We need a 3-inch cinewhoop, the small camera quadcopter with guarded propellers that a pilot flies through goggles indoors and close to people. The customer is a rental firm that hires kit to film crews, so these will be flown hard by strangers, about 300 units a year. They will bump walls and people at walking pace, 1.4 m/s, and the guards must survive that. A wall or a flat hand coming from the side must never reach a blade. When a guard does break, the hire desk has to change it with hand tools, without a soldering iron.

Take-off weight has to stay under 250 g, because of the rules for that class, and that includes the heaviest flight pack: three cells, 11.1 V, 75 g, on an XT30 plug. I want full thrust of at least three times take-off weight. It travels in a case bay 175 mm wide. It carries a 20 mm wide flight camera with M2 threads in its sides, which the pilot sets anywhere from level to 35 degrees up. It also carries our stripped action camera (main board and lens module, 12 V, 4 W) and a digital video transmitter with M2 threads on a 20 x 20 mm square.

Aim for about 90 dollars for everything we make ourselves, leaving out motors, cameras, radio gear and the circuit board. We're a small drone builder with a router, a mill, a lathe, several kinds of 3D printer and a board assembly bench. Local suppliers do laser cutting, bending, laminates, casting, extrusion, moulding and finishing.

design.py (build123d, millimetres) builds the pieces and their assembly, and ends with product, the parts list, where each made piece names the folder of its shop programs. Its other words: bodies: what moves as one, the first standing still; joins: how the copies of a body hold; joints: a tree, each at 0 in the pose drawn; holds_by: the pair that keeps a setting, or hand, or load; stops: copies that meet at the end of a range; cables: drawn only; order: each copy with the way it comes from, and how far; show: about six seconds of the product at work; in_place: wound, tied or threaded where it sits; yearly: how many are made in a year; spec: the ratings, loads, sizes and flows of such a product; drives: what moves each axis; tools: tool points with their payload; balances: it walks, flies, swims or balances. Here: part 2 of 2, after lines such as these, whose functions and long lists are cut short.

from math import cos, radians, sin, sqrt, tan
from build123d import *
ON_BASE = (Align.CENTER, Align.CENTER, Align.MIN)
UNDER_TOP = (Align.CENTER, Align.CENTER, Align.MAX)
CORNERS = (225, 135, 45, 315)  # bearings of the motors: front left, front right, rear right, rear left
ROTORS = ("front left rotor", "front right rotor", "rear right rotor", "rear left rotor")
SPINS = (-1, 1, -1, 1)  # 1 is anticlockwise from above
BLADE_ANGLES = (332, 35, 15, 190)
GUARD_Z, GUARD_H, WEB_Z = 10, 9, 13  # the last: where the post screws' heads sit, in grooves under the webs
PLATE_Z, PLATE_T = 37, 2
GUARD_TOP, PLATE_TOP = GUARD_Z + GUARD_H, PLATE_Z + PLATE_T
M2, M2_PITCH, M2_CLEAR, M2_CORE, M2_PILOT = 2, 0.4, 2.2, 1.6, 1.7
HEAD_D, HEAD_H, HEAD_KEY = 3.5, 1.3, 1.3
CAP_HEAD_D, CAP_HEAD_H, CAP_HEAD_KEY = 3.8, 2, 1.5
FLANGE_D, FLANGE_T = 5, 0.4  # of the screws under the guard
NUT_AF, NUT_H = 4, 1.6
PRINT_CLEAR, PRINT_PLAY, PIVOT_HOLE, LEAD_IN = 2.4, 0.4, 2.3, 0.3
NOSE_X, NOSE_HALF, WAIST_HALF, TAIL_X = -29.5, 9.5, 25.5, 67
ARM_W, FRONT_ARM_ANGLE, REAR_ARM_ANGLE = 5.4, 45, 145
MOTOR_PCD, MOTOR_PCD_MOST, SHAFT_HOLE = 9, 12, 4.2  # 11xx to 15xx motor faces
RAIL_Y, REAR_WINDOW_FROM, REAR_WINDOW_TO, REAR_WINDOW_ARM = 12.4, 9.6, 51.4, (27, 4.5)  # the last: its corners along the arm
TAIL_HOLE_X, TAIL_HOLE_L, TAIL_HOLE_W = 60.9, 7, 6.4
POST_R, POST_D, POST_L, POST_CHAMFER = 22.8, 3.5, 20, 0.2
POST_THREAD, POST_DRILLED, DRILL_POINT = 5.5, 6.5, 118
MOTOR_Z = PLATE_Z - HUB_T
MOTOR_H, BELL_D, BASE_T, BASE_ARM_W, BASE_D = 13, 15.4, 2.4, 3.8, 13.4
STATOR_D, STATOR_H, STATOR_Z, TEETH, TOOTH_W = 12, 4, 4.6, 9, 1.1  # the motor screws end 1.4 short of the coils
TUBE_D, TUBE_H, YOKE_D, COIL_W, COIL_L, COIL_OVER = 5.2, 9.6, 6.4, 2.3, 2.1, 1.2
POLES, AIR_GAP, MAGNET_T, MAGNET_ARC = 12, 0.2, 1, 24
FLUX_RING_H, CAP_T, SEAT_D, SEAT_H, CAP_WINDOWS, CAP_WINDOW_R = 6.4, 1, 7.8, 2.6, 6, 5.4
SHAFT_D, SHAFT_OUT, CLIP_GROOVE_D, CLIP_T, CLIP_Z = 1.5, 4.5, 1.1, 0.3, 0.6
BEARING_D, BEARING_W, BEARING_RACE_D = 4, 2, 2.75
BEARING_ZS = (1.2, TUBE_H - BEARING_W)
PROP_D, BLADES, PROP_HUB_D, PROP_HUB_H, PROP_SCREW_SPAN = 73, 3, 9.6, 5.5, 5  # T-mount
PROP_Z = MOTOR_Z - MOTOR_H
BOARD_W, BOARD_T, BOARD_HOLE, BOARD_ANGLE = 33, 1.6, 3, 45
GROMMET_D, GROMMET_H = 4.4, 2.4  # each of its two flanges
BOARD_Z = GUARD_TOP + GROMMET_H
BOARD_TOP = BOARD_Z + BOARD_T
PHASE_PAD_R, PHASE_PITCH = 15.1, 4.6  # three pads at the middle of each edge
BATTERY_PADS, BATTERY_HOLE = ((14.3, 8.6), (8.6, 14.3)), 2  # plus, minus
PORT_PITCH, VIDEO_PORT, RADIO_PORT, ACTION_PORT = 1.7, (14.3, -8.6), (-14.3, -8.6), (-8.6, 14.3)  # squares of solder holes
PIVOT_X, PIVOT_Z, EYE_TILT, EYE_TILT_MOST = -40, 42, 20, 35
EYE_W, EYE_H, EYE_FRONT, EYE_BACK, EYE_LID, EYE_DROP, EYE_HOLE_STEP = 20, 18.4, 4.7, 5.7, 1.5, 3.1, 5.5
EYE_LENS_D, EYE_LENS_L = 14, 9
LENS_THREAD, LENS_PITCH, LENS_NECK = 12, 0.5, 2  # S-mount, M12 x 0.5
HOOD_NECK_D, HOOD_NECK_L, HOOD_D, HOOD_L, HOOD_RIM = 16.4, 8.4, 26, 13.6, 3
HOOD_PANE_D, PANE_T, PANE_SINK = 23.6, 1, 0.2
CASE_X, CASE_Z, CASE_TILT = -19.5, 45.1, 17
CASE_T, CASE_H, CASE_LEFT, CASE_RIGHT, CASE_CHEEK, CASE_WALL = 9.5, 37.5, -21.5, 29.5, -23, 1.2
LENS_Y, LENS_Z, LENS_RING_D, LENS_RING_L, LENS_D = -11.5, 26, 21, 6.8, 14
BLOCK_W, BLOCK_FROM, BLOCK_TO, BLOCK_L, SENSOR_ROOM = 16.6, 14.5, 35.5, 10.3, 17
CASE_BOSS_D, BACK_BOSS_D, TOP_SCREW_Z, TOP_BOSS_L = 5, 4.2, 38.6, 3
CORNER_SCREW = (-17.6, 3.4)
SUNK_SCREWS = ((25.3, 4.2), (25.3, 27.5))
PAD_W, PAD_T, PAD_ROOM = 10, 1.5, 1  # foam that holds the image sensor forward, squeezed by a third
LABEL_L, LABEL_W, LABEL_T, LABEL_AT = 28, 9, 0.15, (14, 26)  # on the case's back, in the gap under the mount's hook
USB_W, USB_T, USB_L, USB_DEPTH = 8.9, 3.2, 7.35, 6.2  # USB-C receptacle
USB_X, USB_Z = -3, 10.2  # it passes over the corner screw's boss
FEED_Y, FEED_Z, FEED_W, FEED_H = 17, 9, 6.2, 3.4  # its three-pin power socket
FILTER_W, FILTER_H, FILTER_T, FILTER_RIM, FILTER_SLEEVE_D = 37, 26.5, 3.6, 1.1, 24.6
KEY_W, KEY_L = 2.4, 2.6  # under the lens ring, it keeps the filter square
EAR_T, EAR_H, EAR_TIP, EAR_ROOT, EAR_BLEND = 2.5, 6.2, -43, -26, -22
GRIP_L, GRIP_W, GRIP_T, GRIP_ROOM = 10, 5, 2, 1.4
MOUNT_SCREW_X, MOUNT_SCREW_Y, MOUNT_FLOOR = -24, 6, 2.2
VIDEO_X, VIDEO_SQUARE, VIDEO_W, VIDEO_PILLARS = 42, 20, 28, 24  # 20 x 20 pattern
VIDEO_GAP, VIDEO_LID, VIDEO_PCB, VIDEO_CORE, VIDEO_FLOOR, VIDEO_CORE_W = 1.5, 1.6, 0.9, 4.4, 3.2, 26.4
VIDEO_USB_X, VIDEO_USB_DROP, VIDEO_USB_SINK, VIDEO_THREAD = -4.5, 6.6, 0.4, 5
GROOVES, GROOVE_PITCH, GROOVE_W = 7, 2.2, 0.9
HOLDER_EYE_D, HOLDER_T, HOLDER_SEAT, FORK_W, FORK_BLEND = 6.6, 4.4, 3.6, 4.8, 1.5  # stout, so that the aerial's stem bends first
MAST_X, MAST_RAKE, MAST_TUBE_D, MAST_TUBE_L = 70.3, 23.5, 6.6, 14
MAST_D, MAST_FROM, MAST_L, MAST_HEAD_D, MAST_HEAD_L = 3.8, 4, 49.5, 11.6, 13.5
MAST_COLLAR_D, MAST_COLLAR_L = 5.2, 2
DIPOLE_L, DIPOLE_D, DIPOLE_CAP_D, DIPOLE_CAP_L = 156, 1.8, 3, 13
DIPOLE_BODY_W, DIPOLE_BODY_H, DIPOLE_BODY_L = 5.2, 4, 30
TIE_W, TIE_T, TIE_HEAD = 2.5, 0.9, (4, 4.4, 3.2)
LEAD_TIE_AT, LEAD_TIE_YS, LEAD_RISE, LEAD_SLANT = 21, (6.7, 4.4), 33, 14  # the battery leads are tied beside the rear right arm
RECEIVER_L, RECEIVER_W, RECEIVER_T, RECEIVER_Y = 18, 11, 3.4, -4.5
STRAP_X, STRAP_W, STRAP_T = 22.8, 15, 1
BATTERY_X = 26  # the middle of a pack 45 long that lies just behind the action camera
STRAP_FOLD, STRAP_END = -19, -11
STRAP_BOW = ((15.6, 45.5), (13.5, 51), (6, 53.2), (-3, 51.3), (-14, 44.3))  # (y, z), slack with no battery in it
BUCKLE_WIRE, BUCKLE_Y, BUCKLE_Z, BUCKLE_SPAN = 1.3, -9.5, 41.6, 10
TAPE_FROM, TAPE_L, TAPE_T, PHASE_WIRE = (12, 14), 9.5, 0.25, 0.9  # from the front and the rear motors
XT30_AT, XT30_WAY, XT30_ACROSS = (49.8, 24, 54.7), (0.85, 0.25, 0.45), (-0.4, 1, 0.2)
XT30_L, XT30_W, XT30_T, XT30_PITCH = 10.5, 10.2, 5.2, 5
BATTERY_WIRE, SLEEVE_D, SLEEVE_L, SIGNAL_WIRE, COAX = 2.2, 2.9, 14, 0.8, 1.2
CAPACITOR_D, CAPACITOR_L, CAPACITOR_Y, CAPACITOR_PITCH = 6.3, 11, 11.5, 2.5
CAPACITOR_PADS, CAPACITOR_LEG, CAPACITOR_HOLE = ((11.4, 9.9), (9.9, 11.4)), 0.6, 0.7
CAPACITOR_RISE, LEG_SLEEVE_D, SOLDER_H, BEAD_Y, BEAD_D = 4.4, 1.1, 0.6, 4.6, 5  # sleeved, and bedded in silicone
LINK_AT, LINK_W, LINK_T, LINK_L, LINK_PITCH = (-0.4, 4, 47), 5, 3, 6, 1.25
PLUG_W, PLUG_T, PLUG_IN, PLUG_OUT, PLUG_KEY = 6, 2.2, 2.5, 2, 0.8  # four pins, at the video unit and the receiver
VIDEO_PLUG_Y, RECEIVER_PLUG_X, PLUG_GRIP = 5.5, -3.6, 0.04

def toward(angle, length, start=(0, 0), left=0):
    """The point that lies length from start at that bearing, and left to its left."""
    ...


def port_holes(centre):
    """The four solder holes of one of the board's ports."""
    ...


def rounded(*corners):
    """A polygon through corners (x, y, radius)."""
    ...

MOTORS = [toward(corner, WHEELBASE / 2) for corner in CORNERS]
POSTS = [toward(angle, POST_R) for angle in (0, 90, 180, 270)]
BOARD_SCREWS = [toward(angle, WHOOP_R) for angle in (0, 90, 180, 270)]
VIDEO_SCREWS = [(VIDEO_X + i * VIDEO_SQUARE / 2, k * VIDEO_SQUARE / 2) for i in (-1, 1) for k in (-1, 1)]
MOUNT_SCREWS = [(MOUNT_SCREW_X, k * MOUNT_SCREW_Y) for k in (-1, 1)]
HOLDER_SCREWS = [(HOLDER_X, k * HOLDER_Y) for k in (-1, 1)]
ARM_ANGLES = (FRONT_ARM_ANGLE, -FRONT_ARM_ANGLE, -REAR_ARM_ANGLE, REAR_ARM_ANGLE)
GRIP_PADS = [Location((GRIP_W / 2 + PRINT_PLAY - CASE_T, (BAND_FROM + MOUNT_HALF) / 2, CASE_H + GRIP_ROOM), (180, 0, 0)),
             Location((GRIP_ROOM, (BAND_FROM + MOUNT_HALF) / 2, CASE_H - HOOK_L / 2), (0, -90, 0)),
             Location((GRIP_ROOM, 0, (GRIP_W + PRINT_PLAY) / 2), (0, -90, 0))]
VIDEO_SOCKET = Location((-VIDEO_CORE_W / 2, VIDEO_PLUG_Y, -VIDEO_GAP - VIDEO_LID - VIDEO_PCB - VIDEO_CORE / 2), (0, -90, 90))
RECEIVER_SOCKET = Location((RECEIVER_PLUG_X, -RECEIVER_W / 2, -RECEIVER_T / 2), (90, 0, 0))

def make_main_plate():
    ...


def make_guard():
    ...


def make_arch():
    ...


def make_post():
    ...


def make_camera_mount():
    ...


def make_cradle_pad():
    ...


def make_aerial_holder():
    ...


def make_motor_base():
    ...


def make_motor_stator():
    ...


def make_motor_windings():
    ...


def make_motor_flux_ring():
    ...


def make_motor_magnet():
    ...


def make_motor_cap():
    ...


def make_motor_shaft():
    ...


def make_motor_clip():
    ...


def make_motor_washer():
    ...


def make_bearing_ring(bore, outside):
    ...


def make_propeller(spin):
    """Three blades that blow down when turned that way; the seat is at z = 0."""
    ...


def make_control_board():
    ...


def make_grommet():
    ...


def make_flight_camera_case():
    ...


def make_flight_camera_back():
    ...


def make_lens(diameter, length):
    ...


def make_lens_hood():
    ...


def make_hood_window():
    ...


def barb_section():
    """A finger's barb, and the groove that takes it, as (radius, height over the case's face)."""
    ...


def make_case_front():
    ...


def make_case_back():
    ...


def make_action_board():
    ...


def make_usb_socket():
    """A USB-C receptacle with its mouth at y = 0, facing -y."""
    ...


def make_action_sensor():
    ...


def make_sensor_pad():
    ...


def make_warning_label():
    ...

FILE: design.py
def make_filter_frame():
    """Along z from the case's face, x across."""
    neck = LENS_RING_L + PANE_SINK
    with BuildPart() as frame:
        Cylinder(FILTER_SLEEVE_D / 2, neck, align=ON_BASE)
        with BuildSketch(Plane.XY.offset(neck)):
            RectangleRounded(FILTER_W, FILTER_H, 2.5)
        extrude(amount=FILTER_T)
        with BuildSketch(Plane.XY.offset(neck + FILTER_T)):
            RectangleRounded(FILTER_W - 2 * FILTER_RIM + PRINT_PLAY, FILTER_H - 2 * FILTER_RIM + PRINT_PLAY, 1.6)
        extrude(amount=-PANE_T - PANE_SINK, mode=Mode.SUBTRACT)
        Hole((LENS_RING_D + PRINT_PLAY) / 2)
        with BuildSketch(Plane.XZ):
            add(barb_section())
        revolve(mode=Mode.SUBTRACT)
        Cone((LENS_RING_D + PRINT_PLAY) / 2 + LEAD_IN, LENS_RING_D / 2, LEAD_IN + PRINT_PLAY / 2, align=ON_BASE, mode=Mode.SUBTRACT)
        with Locations((0, TOP_SCREW_Z - LENS_Z)):  # room for the case's top screw
            Box(CAP_HEAD_D + 2 * PRINT_PLAY, 2 * CAP_HEAD_D, CAP_HEAD_H + PRINT_PLAY, align=ON_BASE, mode=Mode.SUBTRACT)
        with Locations((0, -FILTER_SLEEVE_D / 2)):  # slot for the key
            Box(KEY_W + PRINT_PLAY, FILTER_SLEEVE_D / 2, KEY_L + PRINT_PLAY, align=ON_BASE, mode=Mode.SUBTRACT)
    return frame.part


def make_filter_window():
    with BuildPart() as pane:
        with BuildSketch():
            RectangleRounded(FILTER_W - 2 * FILTER_RIM, FILTER_H - 2 * FILTER_RIM, 1.5)
        extrude(amount=PANE_T)
    return pane.part


# Video and radio

def plug_section(width=PLUG_W):
    """A four-pin plug seen from its wires; two cut corners key it."""
    w, t = width / 2, PLUG_T / 2
    return rounded((-w, -t, 0), (w, -t, 0), (w, t - PLUG_KEY, 0), (w - PLUG_KEY, t, 0), (PLUG_KEY - w, t, 0), (-w, t - PLUG_KEY, 0))


def make_video_housing():
    """Lid, core and floor with their corner pillars; z = 0 is the plate's underside."""
    core = VIDEO_GAP + VIDEO_LID + VIDEO_PCB
    floor = core + VIDEO_CORE + VIDEO_PCB
    with BuildPart() as housing:
        for top, height, width in ((VIDEO_GAP, VIDEO_LID, VIDEO_W), (core, VIDEO_CORE, VIDEO_CORE_W), (floor, VIDEO_FLOOR, VIDEO_W - 1)):
            with BuildSketch(Plane.XY.offset(-top)):
                RectangleRounded(width, width, 2.5)
            extrude(amount=-height)
        with Locations((0, 0, -VIDEO_GAP)), GridLocations(VIDEO_PILLARS, VIDEO_PILLARS, 2, 2):
            Cylinder(2.3, floor + VIDEO_FLOOR - VIDEO_GAP, align=UNDER_TOP)
        with Locations((0, 0, -VIDEO_GAP)), GridLocations(GROOVE_PITCH, 0, GROOVES, 1):  # cooling grooves
            Box(GROOVE_W, VIDEO_W - 10, 1.2, mode=Mode.SUBTRACT)
        with GridLocations(VIDEO_SQUARE, VIDEO_SQUARE, 2, 2):
            Cylinder(1.6, core + 0.1, align=UNDER_TOP)
            Hole(M2 / 2, VIDEO_THREAD)
        with Locations((VIDEO_USB_X, -VIDEO_W / 2, -VIDEO_USB_DROP)):  # recess of its USB socket
            Box(USB_W + 0.2, 2 * (VIDEO_USB_SINK + USB_L), USB_T + 0.2, mode=Mode.SUBTRACT)
        with BuildSketch(Plane(VIDEO_SOCKET)):
            add(plug_section())
        extrude(amount=-PLUG_IN, mode=Mode.SUBTRACT)
    return housing.part


def make_video_board():
    with BuildPart() as board:
        with BuildSketch():
            Rectangle(VIDEO_W, VIDEO_W)
            with GridLocations(VIDEO_W - 6, VIDEO_W - 6, 2, 2):
                Rectangle(6.2, 6.2, mode=Mode.SUBTRACT)
        extrude(amount=-VIDEO_PCB)
    return board.part


def make_video_aerial():
    with BuildPart() as aerial:
        with Locations((0, 0, MAST_L)):
            Cylinder(MAST_HEAD_D / 2, MAST_HEAD_L, align=ON_BASE)
        fillet(aerial.edges().filter_by(GeomType.CIRCLE), 2)
        with Locations((0, 0, MAST_L)):
            Cylinder(MAST_COLLAR_D / 2, MAST_COLLAR_L, align=UNDER_TOP)
            Cylinder(MAST_D / 2, MAST_L - MAST_FROM, align=UNDER_TOP)
    return aerial.part


def make_receiver_aerial():
    with BuildPart() as aerial:
        for y, width, height in ((0, DIPOLE_BODY_W, DIPOLE_BODY_H), (DIPOLE_BODY_L / 2, DIPOLE_BODY_W, DIPOLE_BODY_H), (DIPOLE_BODY_L / 2 + 5, 3.4, 3)):
            with BuildSketch(Plane.XZ.offset(y)):
                RectangleRounded(width, height, 1.2)
        loft(ruled=True)
        with Locations(Rot(X=90)):
            Cylinder(DIPOLE_D / 2, DIPOLE_L / 2, align=ON_BASE)
            with Locations((0, 0, DIPOLE_L / 2)):
                Cylinder(DIPOLE_CAP_D / 2, DIPOLE_CAP_L, align=UNDER_TOP)
        fillet(aerial.edges().group_by(Axis.Y)[0], 1.2)
        mirror(about=Plane.XZ)
    return aerial.part


def tie(inside, head):
    """A cable tie drawn tight round that section, with its head hanging from (x, z)."""
    with BuildPart() as band:
        with BuildSketch(Plane.XZ):
            add(inside)
            offset(amount=TIE_T)
            add(inside, mode=Mode.SUBTRACT)
        extrude(amount=TIE_W / 2, both=True)
        with Locations((head[0], 0, head[1] - 0.2)):
            Box(*TIE_HEAD, align=UNDER_TOP)
    return band.part


def make_cable_tie():
    """Round the tail's last bar and the T aerial."""
    front, back, low = TAIL_HOLE_X + TAIL_HOLE_L / 2, TAIL_X + DIPOLE_BODY_W / 2, -DIPOLE_BODY_H
    return tie(rounded((front, low, 1), (back, low, 1), (back, 0, 0.5), (TAIL_X + 0.2, PLATE_T, 0.3), (front, PLATE_T, 0)), (TAIL_X - 0.5, low))


def make_lead_tie():
    """Round a taped arm and the two battery leads beside it."""
    half, low, high = ARM_W / 2 + TAPE_T, -PHASE_WIRE - 0.2 - TAPE_T, PLATE_T + TAPE_T
    near, far = LEAD_TIE_YS[1], LEAD_TIE_YS[0] + BATTERY_WIRE / 2 + 0.3
    return tie(rounded((-half, high, 0), (-half, low, 1), (far, low, 1), (far, high + 0.8, 1), (near - 0.6, high + 0.8, 0.5), (half - 0.3, high, 0)), (near, low))


def make_receiver():
    with BuildPart() as receiver:
        Box(RECEIVER_L, RECEIVER_W, RECEIVER_T, align=UNDER_TOP)
        fillet(receiver.edges().filter_by(Axis.X), 0.5)
        with BuildSketch(Plane(RECEIVER_SOCKET)):
            add(plug_section())
        extrude(amount=-PLUG_IN, mode=Mode.SUBTRACT)
    return receiver.part


# Strap, tape, plugs and fasteners

def make_strap():
    under, side = PLATE_Z - STRAP_T / 2, RAIL_Y + STRAP_T / 2 + 0.5
    low, high = BUCKLE_Z - (BUCKLE_WIRE + STRAP_T) / 2, BUCKLE_Z + (BUCKLE_WIRE + STRAP_T) / 2
    with BuildPart() as strap:
        with BuildSketch(Plane.YZ):
            with BuildLine():
                FilletPolyline((STRAP_END, high), (STRAP_FOLD, high), (STRAP_FOLD, low), (-side, low), (-side, under), (side, under), (side, low), radius=1.1)
                Spline((side, low), *STRAP_BOW, tangents=((0, 1), (-1, -0.7)))
                offset(amount=STRAP_T / 2)
            make_face()
        extrude(amount=STRAP_W / 2, both=True)
        with Locations((POST_R - STRAP_X, 0, under)):  # punched for the rear post, which keeps it from sliding
            Cylinder(POST_D / 2 + 0.3, 2 * STRAP_T, mode=Mode.SUBTRACT)
    return strap.part


def make_buckle():
    with BuildPart() as buckle:
        with BuildSketch(Plane.XY.offset(-BUCKLE_WIRE / 2)):
            RectangleRounded(STRAP_W + 3 + BUCKLE_WIRE, BUCKLE_SPAN + BUCKLE_WIRE, 4)
            RectangleRounded(STRAP_W + 3 - BUCKLE_WIRE, BUCKLE_SPAN - BUCKLE_WIRE, 4 - BUCKLE_WIRE, mode=Mode.SUBTRACT)
        extrude(amount=BUCKLE_WIRE)
        fillet(buckle.edges().filter_by(Plane.XY), BUCKLE_WIRE / 2 - 0.05)
    return buckle.part


def make_tape_wrap():
    """Round an arm and the three motor wires under it, along +x."""
    half, low = ARM_W / 2, -PHASE_WIRE - 0.2
    inside = rounded((-half, PLATE_T, 0), (-half, 0, 0), (-1.8, low, 0), (1.8, low, 0), (half, 0, 0), (half, PLATE_T, 0))
    with BuildPart() as wrap:
        with BuildSketch(Plane.YZ):
            add(inside)
            offset(amount=TAPE_T)
            add(inside, mode=Mode.SUBTRACT)
        extrude(amount=TAPE_L)
    return wrap.part


def make_battery_plug():
    """XT30, male; the leads enter at z = 0."""
    w, t = XT30_W / 2, XT30_T / 2
    outside = rounded((-w, -t, 0.5), (w - 1.4, -t, 0.5), (w, -t + 1.4, 0.5), (w, t - 1.4, 0.5), (w - 1.4, t, 0.5), (-w, t, 0.5))
    with BuildPart() as plug:
        with BuildSketch():
            add(outside)
        extrude(amount=XT30_L)
        with BuildSketch(Plane.XY.offset(XT30_L)):
            add(outside)
            offset(amount=-0.5, kind=Kind.INTERSECTION)
            with GridLocations(XT30_PITCH, 0, 2, 1):
                Circle(1, mode=Mode.SUBTRACT)
        extrude(amount=-6, mode=Mode.SUBTRACT)
        with Locations((0, 0, 3)), GridLocations(0, XT30_T, 1, 2):  # finger grips
            Box(XT30_W - 4, 0.8, 3, mode=Mode.SUBTRACT)
    return plug.part


def make_plug_sleeve():
    with BuildPart() as sleeve:
        Cylinder(SLEEVE_D / 2, SLEEVE_L, align=UNDER_TOP)
        Hole(BATTERY_WIRE / 2 + 0.05)
    return sleeve.part


def capacitor_legs():
    """Where each leg leaves the board's top, with x toward the can."""
    feet = [Vector(toward(BOARD_ANGLE, u, left=v)) for u, v in CAPACITOR_PADS]
    return [Location(Plane(foot, x_dir=Vector(k * CAPACITOR_PITCH / 2, CAPACITOR_Y) - foot, z_dir=(0, 0, 1))) for foot, k in zip(feet, (1, -1))]


def leg_path(start, end):
    """A leg from that height over the board to so far past the can's face."""
    run = capacitor_legs()[0].position.Y - CAPACITOR_Y + end
    with BuildLine() as path:
        FilletPolyline((0, 0, start), (0, 0, CAPACITOR_RISE), (run, 0, CAPACITOR_RISE), radius=1.2)
    return path.line


def make_capacitor():
    """Lying over the board, with its legs bent down through it; z = 0 is the board's top."""
    with BuildPart() as leg:
        with BuildSketch(Plane.XY.offset(-BOARD_T - 0.5)):
            Circle(CAPACITOR_LEG / 2)
        sweep(path=leg_path(-BOARD_T - 0.5, 0.5))
        Cone(0.6, 0.2, SOLDER_H, align=ON_BASE)
    with BuildPart() as capacitor:
        with BuildSketch(Plane.XZ.offset(-CAPACITOR_Y)), Locations((0, CAPACITOR_RISE)):
            Circle(CAPACITOR_D / 2)
        extrude(amount=CAPACITOR_L)
        fillet(capacitor.edges().filter_by(GeomType.CIRCLE), 0.5)
        with Locations(*capacitor_legs()):
            add(leg.part)
    return capacitor.part


def make_capacitor_sleeve():
    with BuildPart() as sleeve:
        with BuildSketch(Plane.XY.offset(SOLDER_H)):
            Circle(LEG_SLEEVE_D / 2)
            Circle(CAPACITOR_LEG / 2, mode=Mode.SUBTRACT)
        sweep(path=leg_path(SOLDER_H, -0.1))
    return sleeve.part


def make_capacitor_bead():
    """Silicone between the can and a bare place on the board."""
    with BuildPart() as bead:
        Cone(BEAD_D / 4, BEAD_D / 2, BEAD_D / 2, align=ON_BASE)
        with Locations((0, 0, CAPACITOR_RISE)):
            Cylinder(CAPACITOR_D / 2, CAPACITOR_L, rotation=(90, 0, 0), mode=Mode.SUBTRACT)
    return bead.part


def make_signal_plug():
    """z = 0 is its socket's mouth."""
    with BuildPart() as plug:
        with BuildSketch():
            add(plug_section(PLUG_W + PLUG_GRIP))
        extrude(amount=-PLUG_IN)
        Box(PLUG_W + 0.8, PLUG_T, PLUG_OUT, align=ON_BASE)
    return plug.part


def make_camera_plug():
    with BuildPart() as plug:
        Box(LINK_W, LINK_T, LINK_L)
        with Locations((0, 0, -LINK_L / 2 + 0.5)):
            Box(LINK_W + 0.8, LINK_T, 1)
        with Locations((0, -LINK_T / 2, 1.5)), GridLocations(LINK_PITCH, 0, 3, 1):
            Box(0.6, 1, 1.6, mode=Mode.SUBTRACT)
    return plug.part


def make_screw(length, flanged=False):
    """M2 button head with a hexagon socket."""
    with BuildPart() as screw:
        with BuildSketch(Plane.XZ):
            with BuildLine():
                side = Polyline((1, HEAD_H), (0, HEAD_H), (0, -length), (M2 / 2 - 0.25, -length), (M2 / 2, 0.25 - length), (M2 / 2, 0), (HEAD_D / 2, 0), (HEAD_D / 2, 0.3))
                RadiusArc(side @ 0, side @ 1, 1.8)
            make_face()
        revolve()
        with BuildSketch(Plane.XY.offset(HEAD_H)):
            RegularPolygon(HEAD_KEY / 2, 6, major_radius=False)
        extrude(amount=-0.9, mode=Mode.SUBTRACT)
        if flanged:
            Cylinder(FLANGE_D / 2, FLANGE_T, align=ON_BASE)
    return screw.part


def make_cap_screw(length):
    """M2 with the head of ISO 4762."""
    with BuildPart() as screw:
        Cylinder(CAP_HEAD_D / 2, CAP_HEAD_H, align=ON_BASE)
        Cylinder(M2 / 2, length, align=UNDER_TOP)
        rims = screw.edges().filter_by(GeomType.CIRCLE).sort_by(Axis.Z)
        chamfer([rims[0], rims[-1]], 0.25)
        with BuildSketch(Plane.XY.offset(CAP_HEAD_H)):
            RegularPolygon(CAP_HEAD_KEY / 2, 6, major_radius=False)
        extrude(amount=-1.2, mode=Mode.SUBTRACT)
    return screw.part


def make_nut():
    with BuildPart() as nut:
        with BuildSketch():
            RegularPolygon(NUT_AF / 2, 6, major_radius=False)
            Circle(M2 / 2, mode=Mode.SUBTRACT)
        extrude(amount=NUT_H)
    return nut.part


# Places

FLIP, FORWARD = Rot(X=180), Rot(Y=-90)
MOTOR_AT = [Pos(*motor, MOTOR_Z) * FLIP for motor in MOTORS]
PROP_AT = [Location((*motor, PROP_Z), angle) for motor, angle in zip(MOTORS, BLADE_ANGLES)]
BELL_AT = [at * Pos(Z=MOTOR_H) * FLIP for at in PROP_AT]
BOARD_AT = Location((0, 0, BOARD_Z), BOARD_ANGLE)
EYE_AT = Location((PIVOT_X, 0, PIVOT_Z), (0, EYE_TILT, 0))
EYE_LENS_AT = EYE_AT * Pos(-EYE_FRONT, 0, -EYE_DROP) * FORWARD
CASE_AT = Location((CASE_X, 0, CASE_Z), (0, CASE_TILT, 0))
FILTER_AT = CASE_AT * Pos(-CASE_T, LENS_Y, LENS_Z) * FORWARD * Rot(Z=-90)
VIDEO_AT, RECEIVER_AT = Pos(VIDEO_X, 0, PLATE_Z), Pos(0, RECEIVER_Y, PLATE_Z)
MAST_AT = Location((MAST_X, 0, PLATE_TOP), (0, MAST_RAKE, 0))
LEAD_TIE_PLACE = Location((*toward(ARM_ANGLES[2], LEAD_TIE_AT, MOTORS[2]), PLATE_Z), ARM_ANGLES[2] + 90)
XT30_PLACE = Location(Plane(XT30_AT, Vector(XT30_WAY).cross(Vector(XT30_ACROSS)).cross(Vector(XT30_WAY)), XT30_WAY))

if __name__ == "__main__":
    arch, post, grommet, nut, wrap = make_arch(), make_post(), make_grommet(), make_nut(), make_tape_wrap()
    screw_6, screw_8, screw_12, flanged_8 = make_screw(6), make_screw(8), make_screw(12), make_screw(8, True)
    base, stator, windings = make_motor_base(), make_motor_stator(), make_motor_windings()
    flux_ring, magnet, cap, shaft = make_motor_flux_ring(), make_motor_magnet(), make_motor_cap(), make_motor_shaft()
    clip, washer = make_motor_clip(), make_motor_washer()
    outer_ring, inner_ring = make_bearing_ring(BEARING_RACE_D + 0.05, BEARING_D), make_bearing_ring(SHAFT_D, BEARING_RACE_D - 0.05)
    right_hand, left_hand = make_propeller(1), make_propeller(-1)
    video_board, usb_socket, sleeve = make_video_board(), make_usb_socket(), make_plug_sleeve()
    cradle_pad, leg_sleeve, signal_plug = make_cradle_pad(), make_capacitor_sleeve(), make_signal_plug()
    assembly = Compound(children=[
        Pos(Z=PLATE_Z) * make_main_plate(),  # Main plate-1
        Pos(Z=GUARD_Z) * make_guard(),  # Guard-1
        *[Location((*motor, PLATE_Z), corner) * arch for motor, corner in zip(MOTORS, CORNERS)],  # Arch
        *[Pos(*at, PLATE_Z - POST_L) * post for at in POSTS],  # Post
        *[Pos(*at, PLATE_TOP) * screw_6 for at in POSTS],  # Post top screw
        *[Pos(*at, WEB_Z) * FLIP * flanged_8 for at in POSTS],  # Post bottom screw
        Pos(Z=PLATE_TOP) * make_camera_mount(),  # Camera mount-1
        *[CASE_AT * at * cradle_pad for at in GRIP_PADS],  # Cradle pad
        *[Pos(*at, PLATE_Z) * FLIP * screw_6 for at in MOUNT_SCREWS],  # Mount screw
        *[Pos(*at, PLATE_TOP + MOUNT_FLOOR) * nut for at in MOUNT_SCREWS],  # Mount nut
        Pos(Z=PLATE_TOP) * make_aerial_holder(),  # Aerial holder-1
        *[Pos(*at, PLATE_TOP + HOLDER_SEAT) * screw_8 for at in HOLDER_SCREWS],  # Holder screw
        *[Location((*at, PLATE_Z - NUT_H), 90) * nut for at in HOLDER_SCREWS],  # Holder nut
        *[at * base for at in MOTOR_AT],  # Motor base
        *[at * stator for at in MOTOR_AT],  # Motor stator
        *[at * windings for at in MOTOR_AT],  # Motor windings
        *[at * Pos(Z=z) * outer_ring for at in MOTOR_AT for z in BEARING_ZS],  # Motor bearing outer ring
        *[at * Pos(Z=z) * inner_ring for at in BELL_AT for z in BEARING_ZS],  # Motor bearing inner ring
        *[at * flux_ring for at in BELL_AT],  # Motor flux ring
        *[at * Rot(Z=360 / POLES * k) * magnet for at in BELL_AT for k in range(POLES)],  # Motor magnet
        *[at * cap for at in BELL_AT],  # Motor bell
        *[at * shaft for at in BELL_AT],  # Motor shaft
        *[at * washer for at in BELL_AT],  # Motor washer
        *[at * clip for at in BELL_AT],  # Motor clip
        *[Pos(*toward(90 * k, MOTOR_PCD / 2, motor), PLATE_TOP) * screw_6 for motor in MOTORS for k in range(4)],  # Motor screw
        *[at * left_hand for at in PROP_AT[0::2]],  # Propeller CW
        *[at * right_hand for at in PROP_AT[1::2]],  # Propeller CCW
        *[at * Pos(k * PROP_SCREW_SPAN / 2, 0, -PROP_HUB_H) * FLIP * screw_8 for at in PROP_AT for k in (-1, 1)],  # Propeller screw
        BOARD_AT * make_control_board(),  # Control board-1
        *[Pos(*at, BOARD_Z) * grommet for at in BOARD_SCREWS],  # Grommet
        *[Pos(*at, BOARD_TOP + GROMMET_H) * screw_12 for at in BOARD_SCREWS],  # Board screw
        EYE_AT * make_flight_camera_case(),  # Flight camera-1
        EYE_AT * make_flight_camera_back(),  # Flight camera back-1
        EYE_LENS_AT * make_lens(EYE_LENS_D, EYE_LENS_L),  # Flight camera lens-1
        EYE_LENS_AT * make_lens_hood(),  # Lens hood-1
        EYE_LENS_AT * Pos(Z=HOOD_L - PANE_T - PANE_SINK) * make_hood_window(),  # Hood window-1
        *[EYE_AT * Pos(Y=k * (EYE_W / 2 + EAR_T)) * Rot(X=-90 * k) * screw_6 for k in (-1, 1)],  # Tilt screw
        CASE_AT * make_case_front(),  # Action case front-1
        CASE_AT * make_case_back(),  # Action case back-1
        CASE_AT * make_action_board(),  # Action camera board-1
        CASE_AT * Pos(USB_X, CASE_LEFT + 0.1, USB_Z) * Rot(Y=90) * usb_socket,  # Action camera socket-1
        CASE_AT * make_action_sensor(),  # Action camera sensor-1
        CASE_AT * Pos(BLOCK_L - CASE_WALL - PAD_ROOM, LENS_Y, LENS_Z - 1) * make_sensor_pad(),  # Sensor pad-1
        CASE_AT * Pos(0, *LABEL_AT) * make_warning_label(),  # Warning label-1
        FILTER_AT * Pos(Z=-CASE_WALL) * make_lens(LENS_D, LENS_RING_L + CASE_WALL),  # Action camera lens-1
        *[CASE_AT * Pos(HEAD_H - CASE_T, *at) * FORWARD * screw_8 for at in SUNK_SCREWS],  # Case screw
        CASE_AT * Pos(-CASE_T, *CORNER_SCREW) * FORWARD * make_cap_screw(8),  # Case corner screw-1
        CASE_AT * Pos(-CASE_T, LENS_Y, TOP_SCREW_Z) * FORWARD * make_cap_screw(12),  # Case top screw-1
        FILTER_AT * make_filter_frame(),  # Filter frame-1
        FILTER_AT * Pos(Z=LENS_RING_L + FILTER_T - PANE_T) * make_filter_window(),  # Filter window-1
        VIDEO_AT * make_video_housing(),  # Video unit-1
        *[VIDEO_AT * Pos(Z=-VIDEO_GAP - VIDEO_LID - k * (VIDEO_PCB + VIDEO_CORE)) * video_board for k in (0, 1)],  # Video unit board
        VIDEO_AT * Pos(VIDEO_USB_X, VIDEO_USB_SINK - VIDEO_W / 2, -VIDEO_USB_DROP) * usb_socket,  # Video unit socket-1
        *[Pos(*at, PLATE_TOP) * screw_6 for at in VIDEO_SCREWS],  # Video screw
        MAST_AT * make_video_aerial(),  # Video aerial-1
        Pos(TAIL_X, 0, PLATE_Z - DIPOLE_BODY_H / 2) * make_receiver_aerial(),  # Receiver aerial-1
        Pos(Z=PLATE_Z) * make_cable_tie(),  # Cable tie-1
        LEAD_TIE_PLACE * make_lead_tie(),  # Lead tie-1
        RECEIVER_AT * make_receiver(),  # Receiver-1
        RECEIVER_AT * RECEIVER_SOCKET * signal_plug,  # Receiver plug-1
        VIDEO_AT * VIDEO_SOCKET * signal_plug,  # Video plug-1
        Pos(X=STRAP_X) * make_strap(),  # Battery strap-1
        Pos(STRAP_X, BUCKLE_Y, BUCKLE_Z) * make_buckle(),  # Strap buckle-1
        *[Location((*toward(angle, TAPE_FROM[k // 2], motor), PLATE_Z), angle) * wrap for k, (motor, angle) in enumerate(zip(MOTORS, ARM_ANGLES))],  # Tape wrap
        XT30_PLACE * make_battery_plug(),  # Battery plug-1
        *[XT30_PLACE * Pos(X=k * XT30_PITCH / 2) * sleeve for k in (-1, 1)],  # Battery plug sleeve
        Pos(Z=BOARD_TOP) * make_capacitor(),  # Capacitor-1
        *[Pos(Z=BOARD_TOP) * at * leg_sleeve for at in capacitor_legs()],  # Capacitor sleeve
        Pos(0, BEAD_Y, BOARD_TOP) * make_capacitor_bead(),  # Capacitor bead-1
        Pos(*LINK_AT) * make_camera_plug(),  # Camera plug-1
    ])


# Wiring

RED, BLACK, YELLOW, WHITE = "#c8201e rubber", "black rubber", "#f0b81c rubber", "white rubber"
UP, DOWN = (0, 0, 1), (0, 0, -1)
# (radius, pitch of the wires, height over the board); it lets guard and board hang 20 lower
SERVICE_LOOP = ((20, 1.2, 12), (12, 1.5, 9.2), (8.6, 2.2, 5.6), (11.2, 3.4, 2.1), (PHASE_PAD_R, PHASE_PITCH, 0))
# The flight camera's bundle lies in a wave over the board, which gives it slack for the whole tilt
EYE_LEAD_WAVE = ((-26, -6.5, 28.5), (-13.5, -3, 26), (-1.5, -1, 32), (10.5, -0.5, 26), (20, -6, 27))


def point(place, *at):
    return tuple((place * Pos(*at)).position)


def lead(d, finish, points, first=None, last=None, body="frame", straight=()):
    """A cable through points; first and last are its directions at the ends, and body carries its first end.

    It runs straight from each point that is numbered in straight to the next.
    """
    points = [Vector(at) for at in points]
    ways = [(b - at).normalized() + (at - a).normalized() for a, at, b in zip(points, points[1:], points[2:])]
    ways = [Vector(first or points[1] - points[0]), *ways, Vector(last or points[-1] - points[-2])]
    for k in straight:
        ways[k] = ways[k + 1] = points[k + 1] - points[k]
    bodies = [body] + ["frame"] * len(points)
    return {"d": d, "finish": finish, "through": [[on, tuple(at), tuple(way.normalized())] for on, at, way in zip(bodies, points, ways)]}


def on_board(at):
    return point(BOARD_AT, *at, BOARD_T)


def phase_wire(n, k):
    """Wire k (-1, 0 or 1) of motor n: from its windings, under the arm and its tape, round a service loop, to its pad."""
    motor, angle, tape = MOTORS[n], ARM_ANGLES[n], TAPE_FROM[n // 2]
    under = PLATE_Z - PHASE_WIRE / 2 - 0.1
    gap = CORNERS[n] + 180
    return lead(PHASE_WIRE, BLACK, [
        (*toward(gap, 4.8, motor, k * 0.9), MOTOR_Z - STATOR_Z + COIL_OVER + 0.1), (*toward(gap, 8, motor, k), MOTOR_Z - 1.1),
        (*toward(angle, tape + 0.8, motor, k), under), (*toward(angle, tape + TAPE_L + 4, motor, k), under),
        *[(*toward(CORNERS[n], r, left=-k * spread), BOARD_TOP + rise) for r, spread, rise in SERVICE_LOOP]],
                last=(*toward(CORNERS[n], 1), -0.6), straight=[2])


def battery_lead(k, finish, first, *way):
    """Lead k (0 is plus): from its pad, up through the tie on the rear right arm, to its sleeve on the plug."""
    tied = [point(LEAD_TIE_PLACE, LEAD_TIE_YS[k] + y * tan(radians(LEAD_SLANT)), y, PLATE_T / 2 + y * tan(radians(LEAD_RISE))) for y in (-1, 1)]
    sleeve = [point(XT30_PLACE, (k - 0.5) * XT30_PITCH, 0, z) for z in (-SLEEVE_L, 0)]
    return lead(BATTERY_WIRE, finish, [on_board(BATTERY_PADS[k]), *way, *tied, *sleeve], first, straight=[len(way) + 1, len(way) + 3])

def action_leads(k, finish):
    """Wire k (-1, 0 or 1) of the action camera's lead: up to the plug, then twisted in a slack loop to the camera."""
    x, y, z = LINK_AT
    loop = Spline((x, y, z + LINK_L / 2), (1, 4.5, 55), (5.5, 5, 59), (10, 6.5, 55.5), (8, 9, 49), (1, 12.5, 46), (-8, 16, 50), tangents=(UP, (-1, 0.2, 0.4)))
    twist = [loop @ (i / 9) + (Vector(0, 1, 0) * cos(radians(120 * k + 80 * i)) + (loop % (i / 9)).cross(Vector(0, 1, 0)) * sin(radians(120 * k + 80 * i))) * 0.6
             for i in range(1, 10)]
    return [lead(SIGNAL_WIRE, finish, [on_board(port_holes(ACTION_PORT)[k + 2]), (-12.5, y + k - 1, 31.5), (x - 3.5, y + k, 34.4), (x + k * 0.9, y, PLATE_TOP + 1),
                                       (x + k * LINK_PITCH, y, z - LINK_L / 2)], UP, UP),
            lead(SIGNAL_WIRE, finish, [(x + k * LINK_PITCH, y, z + LINK_L / 2), *twist, point(CASE_AT, -0.2, FEED_Y + k * LINK_PITCH, FEED_Z)], UP, (-1, 0, 0.3))]


def signal_leads(port, socket, finishes, bow):
    """Four wires from one of the board's ports, in a slack bow, to the plug in that socket."""
    across = socket.x_axis.direction
    holes = sorted(zip(map(on_board, port_holes(port)), finishes), key=lambda wire: across.dot(Vector(wire[0])))
    return [lead(SIGNAL_WIRE, finish, [hole, Vector(bow) + across * (k - 1.5), point(socket, (k - 1.5) * LINK_PITCH, 0, PLUG_OUT)],
                 UP, tuple(-socket.z_axis.direction)) for k, (hole, finish) in enumerate(holes)]


VIDEO_FRONT, VIDEO_BACK = VIDEO_X - VIDEO_W / 2, VIDEO_X + VIDEO_W / 2
VIDEO_UPPER = PLATE_Z - VIDEO_GAP - VIDEO_LID - VIDEO_PCB / 2
VIDEO_LOWER = VIDEO_UPPER - VIDEO_CORE - VIDEO_PCB
RECEIVER_Z = PLATE_Z - RECEIVER_T / 2

# Rails, all from the three-cell pack (11.1 V, 12.6 V full) that the pilot straps on and plugs into the XT30:
#   VBAT  34 A peak, 18 AWG leads to J5, with 220 uF (C50) across them
#   5 V   1 A, U3 from VBAT through D3, or USB through D1; neither feeds the other: receiver 0.1 A, and U4
#   3.3 V 0.5 A, U4 from 5 V: flight controller U1, gyro U2, motor controllers U11 to U41
# Motors, 8 A peak each, three 26 AWG wires: rear right J1, front right J2, front left J3, rear left J4;
#   each has a gate driver (U12 to U42) and three half bridges (Q11 to Q46), and is sensed by its back-EMF. No brakes, encoders or fans.
# Video unit: VBAT 0.6 A and serial port 2 from J6; it feeds the flight camera through the coaxial bundle.
# Receiver: 5 V and serial port 1 from J7. Action camera: VBAT 0.4 A and its trigger from J8.
# The battery leads, the capacitor and the three signal leads are soldered into the bare board; each of these leads ends in a keyed plug.
# The motor wires are soldered last, as on its kind, to pads at the board's edges: the iron comes from the side while the propellers are off.
# Stop: the radio's disarm switch and the failsafe cut all four throttles; the XT30 isolates the pack. Like its kind, it has no fuse.
# Heat: the board loses about 2 W in a hover and 12 W at full throttle, into the air that the rotors draw past it.
CABLES = [
    *[phase_wire(n, k) for n in range(4) for k in (-1, 0, 1)],
    battery_lead(0, RED, (0.3, 0, 1), (11.5, 15.8, 29.9)),
    battery_lead(1, BLACK, (0.1, 0, 1), (3, 18, 31), (13, 18.3, 32.2)),
    *[cable for k, finish in zip((-1, 0, 1), (RED, BLACK, YELLOW)) for cable in action_leads(k, finish)],
    *signal_leads(VIDEO_PORT, VIDEO_AT * VIDEO_SOCKET, (RED, BLACK, YELLOW, WHITE), (19.5, 5.2, 31.5)),
    *signal_leads(RADIO_PORT, RECEIVER_AT * RECEIVER_SOCKET, [BLACK] * 4, (-4.5, -18.2, 31.5)),
    lead(1.6, BLACK, [point(EYE_AT, EYE_BACK + EYE_LID, -3, -7), *EYE_LEAD_WAVE, (VIDEO_FRONT, -6, VIDEO_LOWER)],
         (1, 0, -0.35), (1, 0, 0), "flight camera"),
    lead(COAX, BLACK, [point(MAST_AT, 0, 0, MAST_FROM), (TAIL_X + 4.4, 0, PLATE_TOP), (TAIL_X + 5, -2, 32.5), (TAIL_X - 1.5, -4.5, 28), (VIDEO_BACK, -5, VIDEO_LOWER)],
         last=(-1, 0, 0)),
    lead(COAX, BLACK, [(RECEIVER_L / 2, RECEIVER_Y + 3, RECEIVER_Z), (16, 2.5, 34.5), (22, 11.5, 34.5), (VIDEO_FRONT + 1, 15.3, 34.5), (VIDEO_BACK - 2, 15.3, 34.5),
                       (TAIL_X - DIPOLE_BODY_W / 2, 12, PLATE_Z - DIPOLE_BODY_H / 2)], (1, 0, 0), (1, 0, 0)),
]

# Product

SHEET = "carbon fibre"
FILAMENT = "PETG"
NYLON = "PA12"
ARCH_NYLON = "PA6"
LIME, SOOT = "#e2f50a plastic", "#1f1f22 plastic"
MOTOR = "brushless outrunner motor 1204, 5000 KV, shaft 1.5, 3S 9 A"
FLIGHT_CAMERA = "digital FPV camera, 20 mm, M2 side threads"
ACTION_CAMERA = "stripped action camera: main board with regulator and lens module, 12 V 4 W"
VIDEO_UNIT = "digital video transmitter, 20 x 20, 7 to 26 V 7 W"
STRAP = "battery strap 15 x 150, hook and loop, steel buckle"
XT30 = "XT30 plug, male, 15 A lasting 40 A peak, with heat-shrink sleeves"


def copies(name, first, last=None):
    return [f"{name}-{k}" for k in (range(1, first + 1) if last is None else range(first, last + 1))]


def share(name, each, n):
    """The copies that belong to motor n, which has so many each."""
    return copies(name, each * n + 1, each * (n + 1))


def thread(start, end, male=False, pitch=M2_PITCH, d=M2):
    return {"male": male, "d": d, "pitch": pitch, "from": start, "to": end}


def lens_seat(x, y, z):
    return thread((x, y, z), (x + LENS_NECK, y, z), False, LENS_PITCH, LENS_THREAD)


def bought(name, material, finish, grams, **more):
    return {"bought": name, "material": material, "finish": finish, "grams": grams, **more}


def screw(length, finish="blackened steel", material="steel 10.9", pitch=M2_PITCH, head="button head"):
    name = f"{head} screw M2x{length}, {material}, " + ("with nylon locking patch" if pitch > 0 else "thread-forming")
    return bought(name, material, finish, round(0.07 + 0.02 * length, 2), threads=[thread((0, 0, 0), (0, 0, -length), True, pitch)])


def stator_of(n):
    return [f"Motor {part}-{n + 1}" for part in ("base", "stator", "windings")] + share("Motor bearing outer ring", 2, n)


def bell_of(n):
    return ([f"Motor {part}-{n + 1}" for part in ("bell", "flux ring", "shaft", "washer", "clip")]
            + share("Motor magnet", POLES, n) + share("Motor bearing inner ring", 2, n))


def put(names, way, travel):
    return {"put": names, "from": tuple(way), "travel": travel}


PROPELLERS = ("Propeller CW-1", "Propeller CCW-1", "Propeller CW-2", "Propeller CCW-2")
NUT = bought("hexagon nut M2, DIN 934", "steel", "zinc steel", 0.13, threads=[thread((0, 0, 0), (0, 0, NUT_H))])
TIE = bought("miniature nylon tie 2.5 wide, 80 N, drawn tight and cut off", "PA6", "black plastic", 0.1, flexible=True)
SIGNAL_PLUG = bought("keyed four-pin plug, pitch 1.25, 1 A", "PA6", "white plastic", 0.08)
LENS_SCREW = [thread((0, 0, 0), (0, 0, -LENS_NECK), True, LENS_PITCH, LENS_THREAD)]
EYE_AHEAD, CASE_AHEAD = (Vector(-cos(radians(tilt)), 0, sin(radians(tilt))) for tilt in (EYE_TILT, CASE_TILT))
MAST_WAY, CASE_UP = MAST_AT.z_axis.direction, CASE_AT.z_axis.direction

product = {
    "name": "3-inch FPV cinewhoop quadcopter",
    "yearly": 300,
    "pieces": {
        "Main plate": {"folder": "main_plate", "material": SHEET, "finish": "black plastic"},
        "Guard": {"folder": "guard", "material": NYLON, "finish": SOOT},
        "Arch": {"folder": "arch", "material": ARCH_NYLON, "finish": LIME},
        "Camera mount": {"folder": "camera_mount", "material": NYLON, "finish": LIME},
        "Aerial holder": {"folder": "aerial_holder", "material": NYLON, "finish": LIME},
        "Lens hood": {"folder": "lens_hood", "material": FILAMENT, "finish": SOOT},
        "Filter frame": {"folder": "filter_frame", "material": FILAMENT, "finish": SOOT},
        "Action case front": {"folder": "case_front", "material": NYLON, "finish": "#303034 plastic"},
        "Action case back": {"folder": "case_back", "material": NYLON, "finish": "#303034 plastic"},
        "Post": {"folder": "post", "material": "aluminium 6061-T6", "finish": "aluminium",
                 "threads": [thread((0, 0, 0), (0, 0, POST_THREAD)), thread((0, 0, POST_L), (0, 0, POST_L - POST_THREAD))]},
        "Control board": {"folder": "control_board", "material": "FR4", "finish": "black plastic"},
        "Motor base": bought(MOTOR, "aluminium 7075", "black anodised", 0.6, threads=[
            thread((*toward(90 * k, MOTOR_PCD / 2), 0), (*toward(90 * k, MOTOR_PCD / 2), BASE_T)) for k in range(4)]),
        "Motor stator": bought(MOTOR, "silicon steel", "#4c6a50 paint", 1.4),
        "Motor windings": bought(MOTOR, "copper", "copper", 1),
        "Motor bearing outer ring": bought(MOTOR, "bearing steel", "steel", 0.08),
        "Motor bearing inner ring": bought(MOTOR, "bearing steel", "steel", 0.04),
        "Motor flux ring": bought(MOTOR, "steel", "#38383c paint", 1.1),
        "Motor magnet": bought(MOTOR, "neodymium N52", "nickel", 0.08),
        "Motor bell": bought(MOTOR, "aluminium 7075", "#38383c paint", 0.55, threads=[
            thread((k * PROP_SCREW_SPAN / 2, 0, MOTOR_H), (k * PROP_SCREW_SPAN / 2, 0, MOTOR_H - SEAT_H)) for k in (-1, 1)]),
        "Motor shaft": bought(MOTOR, "stainless steel 420", "steel", 0.22),
        "Motor washer": bought(MOTOR, "brass", "brass", 0.01),
        "Motor clip": bought(MOTOR, "spring steel", "blackened steel", 0.01),
        "Propeller CW": bought("three-blade propeller 2.9 x 1.8 inch, CW, T-mount", "PC", "clear", 1.15),
        "Propeller CCW": bought("three-blade propeller 2.9 x 1.8 inch, CCW, T-mount", "PC", "clear", 1.15),
        "Flight camera": bought(FLIGHT_CAMERA, "aluminium", "#c4c3ba paint", 3.6, threads=[
            lens_seat(-EYE_FRONT, 0, -EYE_DROP),
            *[thread((0, k * EYE_W / 2, z), (0, k * (EYE_W / 2 - 4), z)) for k in (-1, 1) for z in (0, -EYE_HOLE_STEP)]]),
        "Flight camera back": bought(FLIGHT_CAMERA, "PC", "dark grey plastic", 1.8),
        "Flight camera lens": bought(FLIGHT_CAMERA, "glass", "black plastic", 2.8, threads=LENS_SCREW),
        "Hood window": bought("round camera filter 23.6 x 1", "glass", "clear", 1.1),
        "Action camera board": bought(ACTION_CAMERA, "FR4", "#2c3436 plastic", 8),
        "Action camera socket": bought(ACTION_CAMERA, "stainless steel", "steel", 0.3),
        "Action camera sensor": bought(ACTION_CAMERA, "PC", "black plastic", 4, threads=[lens_seat(CASE_WALL - CASE_T, LENS_Y, LENS_Z)]),
        "Action camera lens": bought(ACTION_CAMERA, "glass", "black plastic", 3, threads=LENS_SCREW),
        "Sensor pad": bought("self-adhesive foam pad 10 x 10 x 1.5", "foam", "black rubber", 0.03),
        "Cradle pad": bought("self-adhesive pad 10 x 5 x 2, firm polyurethane foam, 0.12 MPa at 30%", "foam", "black rubber", 0.04),
        "Warning label": bought("self-adhesive polycarbonate label 28 x 9: UNPLUG THE PACK BEFORE YOU REACH IN AND AFTER A CRASH", "PC", "#f0b81c plastic", 0.05),
        "Filter window": bought("camera filter 34.8 x 24.3 x 1", "glass", "clear", 2.1),
        "Video unit": bought(VIDEO_UNIT, "aluminium", "#cfcdc2 paint", 13.5, threads=[
            thread((x - VIDEO_X, y, 0), (x - VIDEO_X, y, -VIDEO_THREAD)) for x, y in VIDEO_SCREWS]),
        "Video unit board": bought(VIDEO_UNIT, "FR4", "#4a4430 plastic", 2.6),
        "Video unit socket": bought(VIDEO_UNIT, "stainless steel", "steel", 0.3),
        "Video aerial": bought("5.8 GHz circular aerial, U.FL lead", "PC", SOOT, 2.8),
        "Receiver": bought("900 MHz nano receiver, 5 V 0.5 W, sleeved", "FR4", "black plastic", 0.8),
        "Receiver aerial": bought("900 MHz T aerial, U.FL lead", "PA6", "#333336 plastic", 3.4),
        "Cable tie": TIE, "Lead tie": TIE,
        "Battery strap": bought(STRAP, "fabric", "#d8384e fabric", 1.6),
        "Strap buckle": bought(STRAP, "steel", "nickel", 0.5),
        "Tape wrap": bought("cloth tape 9.5 mm", "fabric", "#303034 fabric", 0.05),
        "Battery plug": bought(XT30, "PA6", "#f2a92c plastic", 1),
        "Battery plug sleeve": bought(XT30, "rubber", "black rubber", 0.05),
        "Camera plug": bought("three-pin plug and socket, pitch 1.25, 1 A", "PA6", "white plastic", 0.15),
        "Capacitor": bought("electrolytic capacitor 220 uF 25 V, low ESR, 6.3 x 11", "aluminium", "black plastic", 0.6),
        "Capacitor sleeve": bought("silicone sleeving 0.6 x 1.1", "silicone", "black rubber", 0.01),
        "Capacitor bead": bought("neutral-cure silicone adhesive", "silicone", "black rubber", 0.02),
        "Video plug": SIGNAL_PLUG, "Receiver plug": SIGNAL_PLUG,
        "Grommet": bought("damping grommet M2 for a 3 mm hole", "silicone", "black rubber", 0.08),
        "Motor screw": screw(6), "Post top screw": screw(6), "Post bottom screw": screw(8, head="flanged button head"),
        "Mount screw": screw(6), "Holder screw": screw(8), "Video screw": screw(6), "Tilt screw": screw(6),
        "Propeller screw": screw(8, "stainless steel", "stainless steel A2"),
        "Board screw": screw(12, pitch=-M2_PITCH), "Case screw": screw(8, pitch=-M2_PITCH),
        "Case corner screw": screw(8, pitch=-M2_PITCH, head="socket head"), "Case top screw": screw(12, pitch=-M2_PITCH, head="socket head"),
        "Mount nut": NUT, "Holder nut": NUT,
    },
    "bodies": {
        "frame": ["Main plate-1"],
        **{rotor: [*bell_of(n), PROPELLERS[n], *share("Propeller screw", 2, n)] for n, rotor in enumerate(ROTORS)},
        "flight camera": ["Flight camera-1", "Flight camera back-1", "Flight camera lens-1", "Lens hood-1", "Hood window-1", *copies("Tilt screw", 2)],
    },
    "joins": [
        *[[arch, "Guard-1", "snap"] for arch in copies("Arch", 4)],
        *[[grommet, "Control board-1", "snap"] for grommet in copies("Grommet", 4)],
        *[[wrap, "Main plate-1", "glue"] for wrap in copies("Tape wrap", 4)],
        ["Lens hood-1", "Flight camera lens-1", "glue"], ["Hood window-1", "Lens hood-1", "glue"],
        ["Filter window-1", "Filter frame-1", "glue"], ["Video aerial-1", "Aerial holder-1", "glue"],
        ["Filter frame-1", "Action case front-1", "snap"], ["Action case back-1", "Camera mount-1", "snap"],
        ["Receiver-1", "Main plate-1", "glue"],  # double-sided tape
        ["Sensor pad-1", "Action camera sensor-1", "glue"],
        ["Warning label-1", "Action case back-1", "glue"],
        *[[pad, "Camera mount-1", "glue"] for pad in copies("Cradle pad", 3)],
        ["Capacitor bead-1", "Capacitor-1", "glue"], ["Capacitor bead-1", "Control board-1", "glue"],
        ["Video plug-1", "Video unit-1", "press"], ["Receiver plug-1", "Receiver-1", "press"],
        ["Capacitor-1", "Control board-1", "solder"], ["Action camera socket-1", "Action camera board-1", "solder"],
        ["Cable tie-1", "Main plate-1", "tie"], ["Cable tie-1", "Receiver aerial-1", "tie"],
        ["Lead tie-1", "Tape wrap-3", "tie"],  # round the arm, over its tape
        ["Battery strap-1", "Main plate-1", "tie"],  # looped through the rear windows and closed by hook and loop
    ],
    "joints": [
        *[{"name": rotor, "type": "hinge", "on": "frame", "moves": rotor, "at": (*motor, MOTOR_Z - TUBE_H / 2), "axis": (0, 0, spin)}
          for rotor, motor, spin in zip(ROTORS, MOTORS, SPINS)],
        {"name": "camera tilt", "type": "hinge", "on": "frame", "moves": "flight camera", "at": (PIVOT_X, 0, PIVOT_Z), "axis": (0, 1, 0),
         "range": (-EYE_TILT, EYE_TILT_MOST - EYE_TILT), "holds_by": ["Flight camera-1", "Camera mount-1"]},  # the tilt screws squeeze the ears on the case
    ],
    "stops": [{"joint": "camera tilt", "at": tilt - EYE_TILT, "between": ["Flight camera back-1", "Camera mount-1"]} for tilt in (0, EYE_TILT_MOST)],
    "drives": [{"joint": rotor, "by": [f"Motor stator-{n + 1}", f"Motor bell-{n + 1}"], "rated": 0.006, "peak": 0.015, "speed": 240000}
               for n, rotor in enumerate(ROTORS)],
    "tools": [{"on": "Main plate-1", "at": (BATTERY_X, 0, PLATE_TOP), "payload_kg": 0.075}],  # the heaviest flight battery
    "balances": True,
    "cables": CABLES,
    "order": [
        put(["Main plate-1"], UP, 10),
        put(["Video unit-1", *copies("Video unit board", 2), "Video unit socket-1"], DOWN, 25), put(copies("Video screw", 4), UP, 10),
        {"put": ["Battery strap-1", "Strap buckle-1"], "in_place": "threaded"},
        put(copies("Post", 4), DOWN, 10), put(copies("Post top screw", 4), UP, 10),
        put(["Camera mount-1"], UP, 15), {"put": copies("Mount nut", 2), "path": [(0, 0, 9), (0, -30, 0)]}, put(copies("Mount screw", 2), DOWN, 25),
        {"put": ["Cradle pad-1"], "path": [-CASE_UP * GRIP_T, (0, 20, 0)]}, {"put": copies("Cradle pad", 2, 3), "path": [CASE_AHEAD * GRIP_T, (0, 20, 0)]},
        put(["Aerial holder-1"], UP, 15), put(copies("Holder screw", 2), UP, 10), put(copies("Holder nut", 2), DOWN, 15),
        put(copies("Arch", 4), DOWN, 25),
        *[put(stator_of(n) + bell_of(n), DOWN, 40) for n in range(4)], put(copies("Motor screw", 16), UP, 10),
        put(["Receiver-1"], DOWN, 25),
        {"group": "guard and board", "steps": [
            put(["Control board-1"], UP, 10),
            {"group": "capacitor", "steps": [put(["Capacitor-1"], UP, 10), {"put": copies("Capacitor sleeve", 2), "in_place": "threaded"}]},
            put(["@capacitor"], UP, 10), {"put": ["Capacitor bead-1"], "in_place": "poured"},
            *[put([grommet], Vector(at).normalized(), 10) for grommet, at in zip(copies("Grommet", 4), BOARD_SCREWS)],
            put(["Guard-1"], DOWN, 10), put(copies("Board screw", 4), UP, 15)]},
        put(["@guard and board"], DOWN, 35), put(copies("Post bottom screw", 4), DOWN, 15),
        {"put": ["Video plug-1"], "path": [(-4, 0, 0), (0, 22, 0), (0, 0, -35)]},
        {"put": ["Receiver plug-1"], "path": [(0, -4, 0), (-3, 0, 0), (0, -30, 0)]},
        # these two hang on the board's leads, and are drawn up through the plate's windows
        put(["Battery plug-1", *copies("Battery plug sleeve", 2)], XT30_WAY, 30), put(["Camera plug-1"], UP, 20),
        {"put": copies("Tape wrap", 4), "in_place": "wound"}, {"put": ["Lead tie-1"], "in_place": "tied"},
        put(["Receiver aerial-1"], (1, 0, 0), 20), {"put": ["Cable tie-1"], "in_place": "tied"}, put(["Video aerial-1"], MAST_WAY, 20),
        {"group": "flight camera", "steps": [
            put(["Flight camera-1", "Flight camera back-1", "Flight camera lens-1"], UP, 10),
            put(["Lens hood-1"], EYE_AHEAD, 15), put(["Hood window-1"], EYE_AHEAD, 10)]},
        put(["@flight camera"], EYE_AHEAD, 45), put(["Tilt screw-1"], (0, -1, 0), 10), put(["Tilt screw-2"], (0, 1, 0), 10),
        {"group": "action camera", "steps": [
            put(["Action case front-1"], UP, 10),
            put([f"Action camera {part}-1" for part in ("board", "socket", "sensor", "lens")], -CASE_AHEAD, 25),
            put(["Sensor pad-1"], -CASE_AHEAD, 10), put(["Action case back-1"], -CASE_AHEAD, 20),
            put([*copies("Case screw", 2), "Case corner screw-1", "Case top screw-1"], CASE_AHEAD, 15),
            put(["Warning label-1"], -CASE_AHEAD, 10)]},
        put(["@action camera"], (0, -1, 0), 60), put(["Filter frame-1"], CASE_AHEAD, 15), put(["Filter window-1"], CASE_AHEAD, 10),
        put(list(PROPELLERS), DOWN, 25), put(copies("Propeller screw", 8), DOWN, 20),
    ],
    "show": [
        {"move": {"camera tilt": -EYE_TILT}, "seconds": 0.7},
        {"move": {"camera tilt": 10}, "seconds": 0.8},
        {"move": dict.fromkeys(ROTORS, 540), "seconds": 1.5},
        {"move": dict.fromkeys(ROTORS, 3600), "seconds": 3, "steady": True},
    ],
    "spec": {
        "grams": 174,  # an estimate, with the action camera and without battery
        "volts": 11.1,
        "loads": [{"on": motor, "newtons": 2, "way": UP} for motor in copies("Motor base", 4)],  # full thrust
    },
}
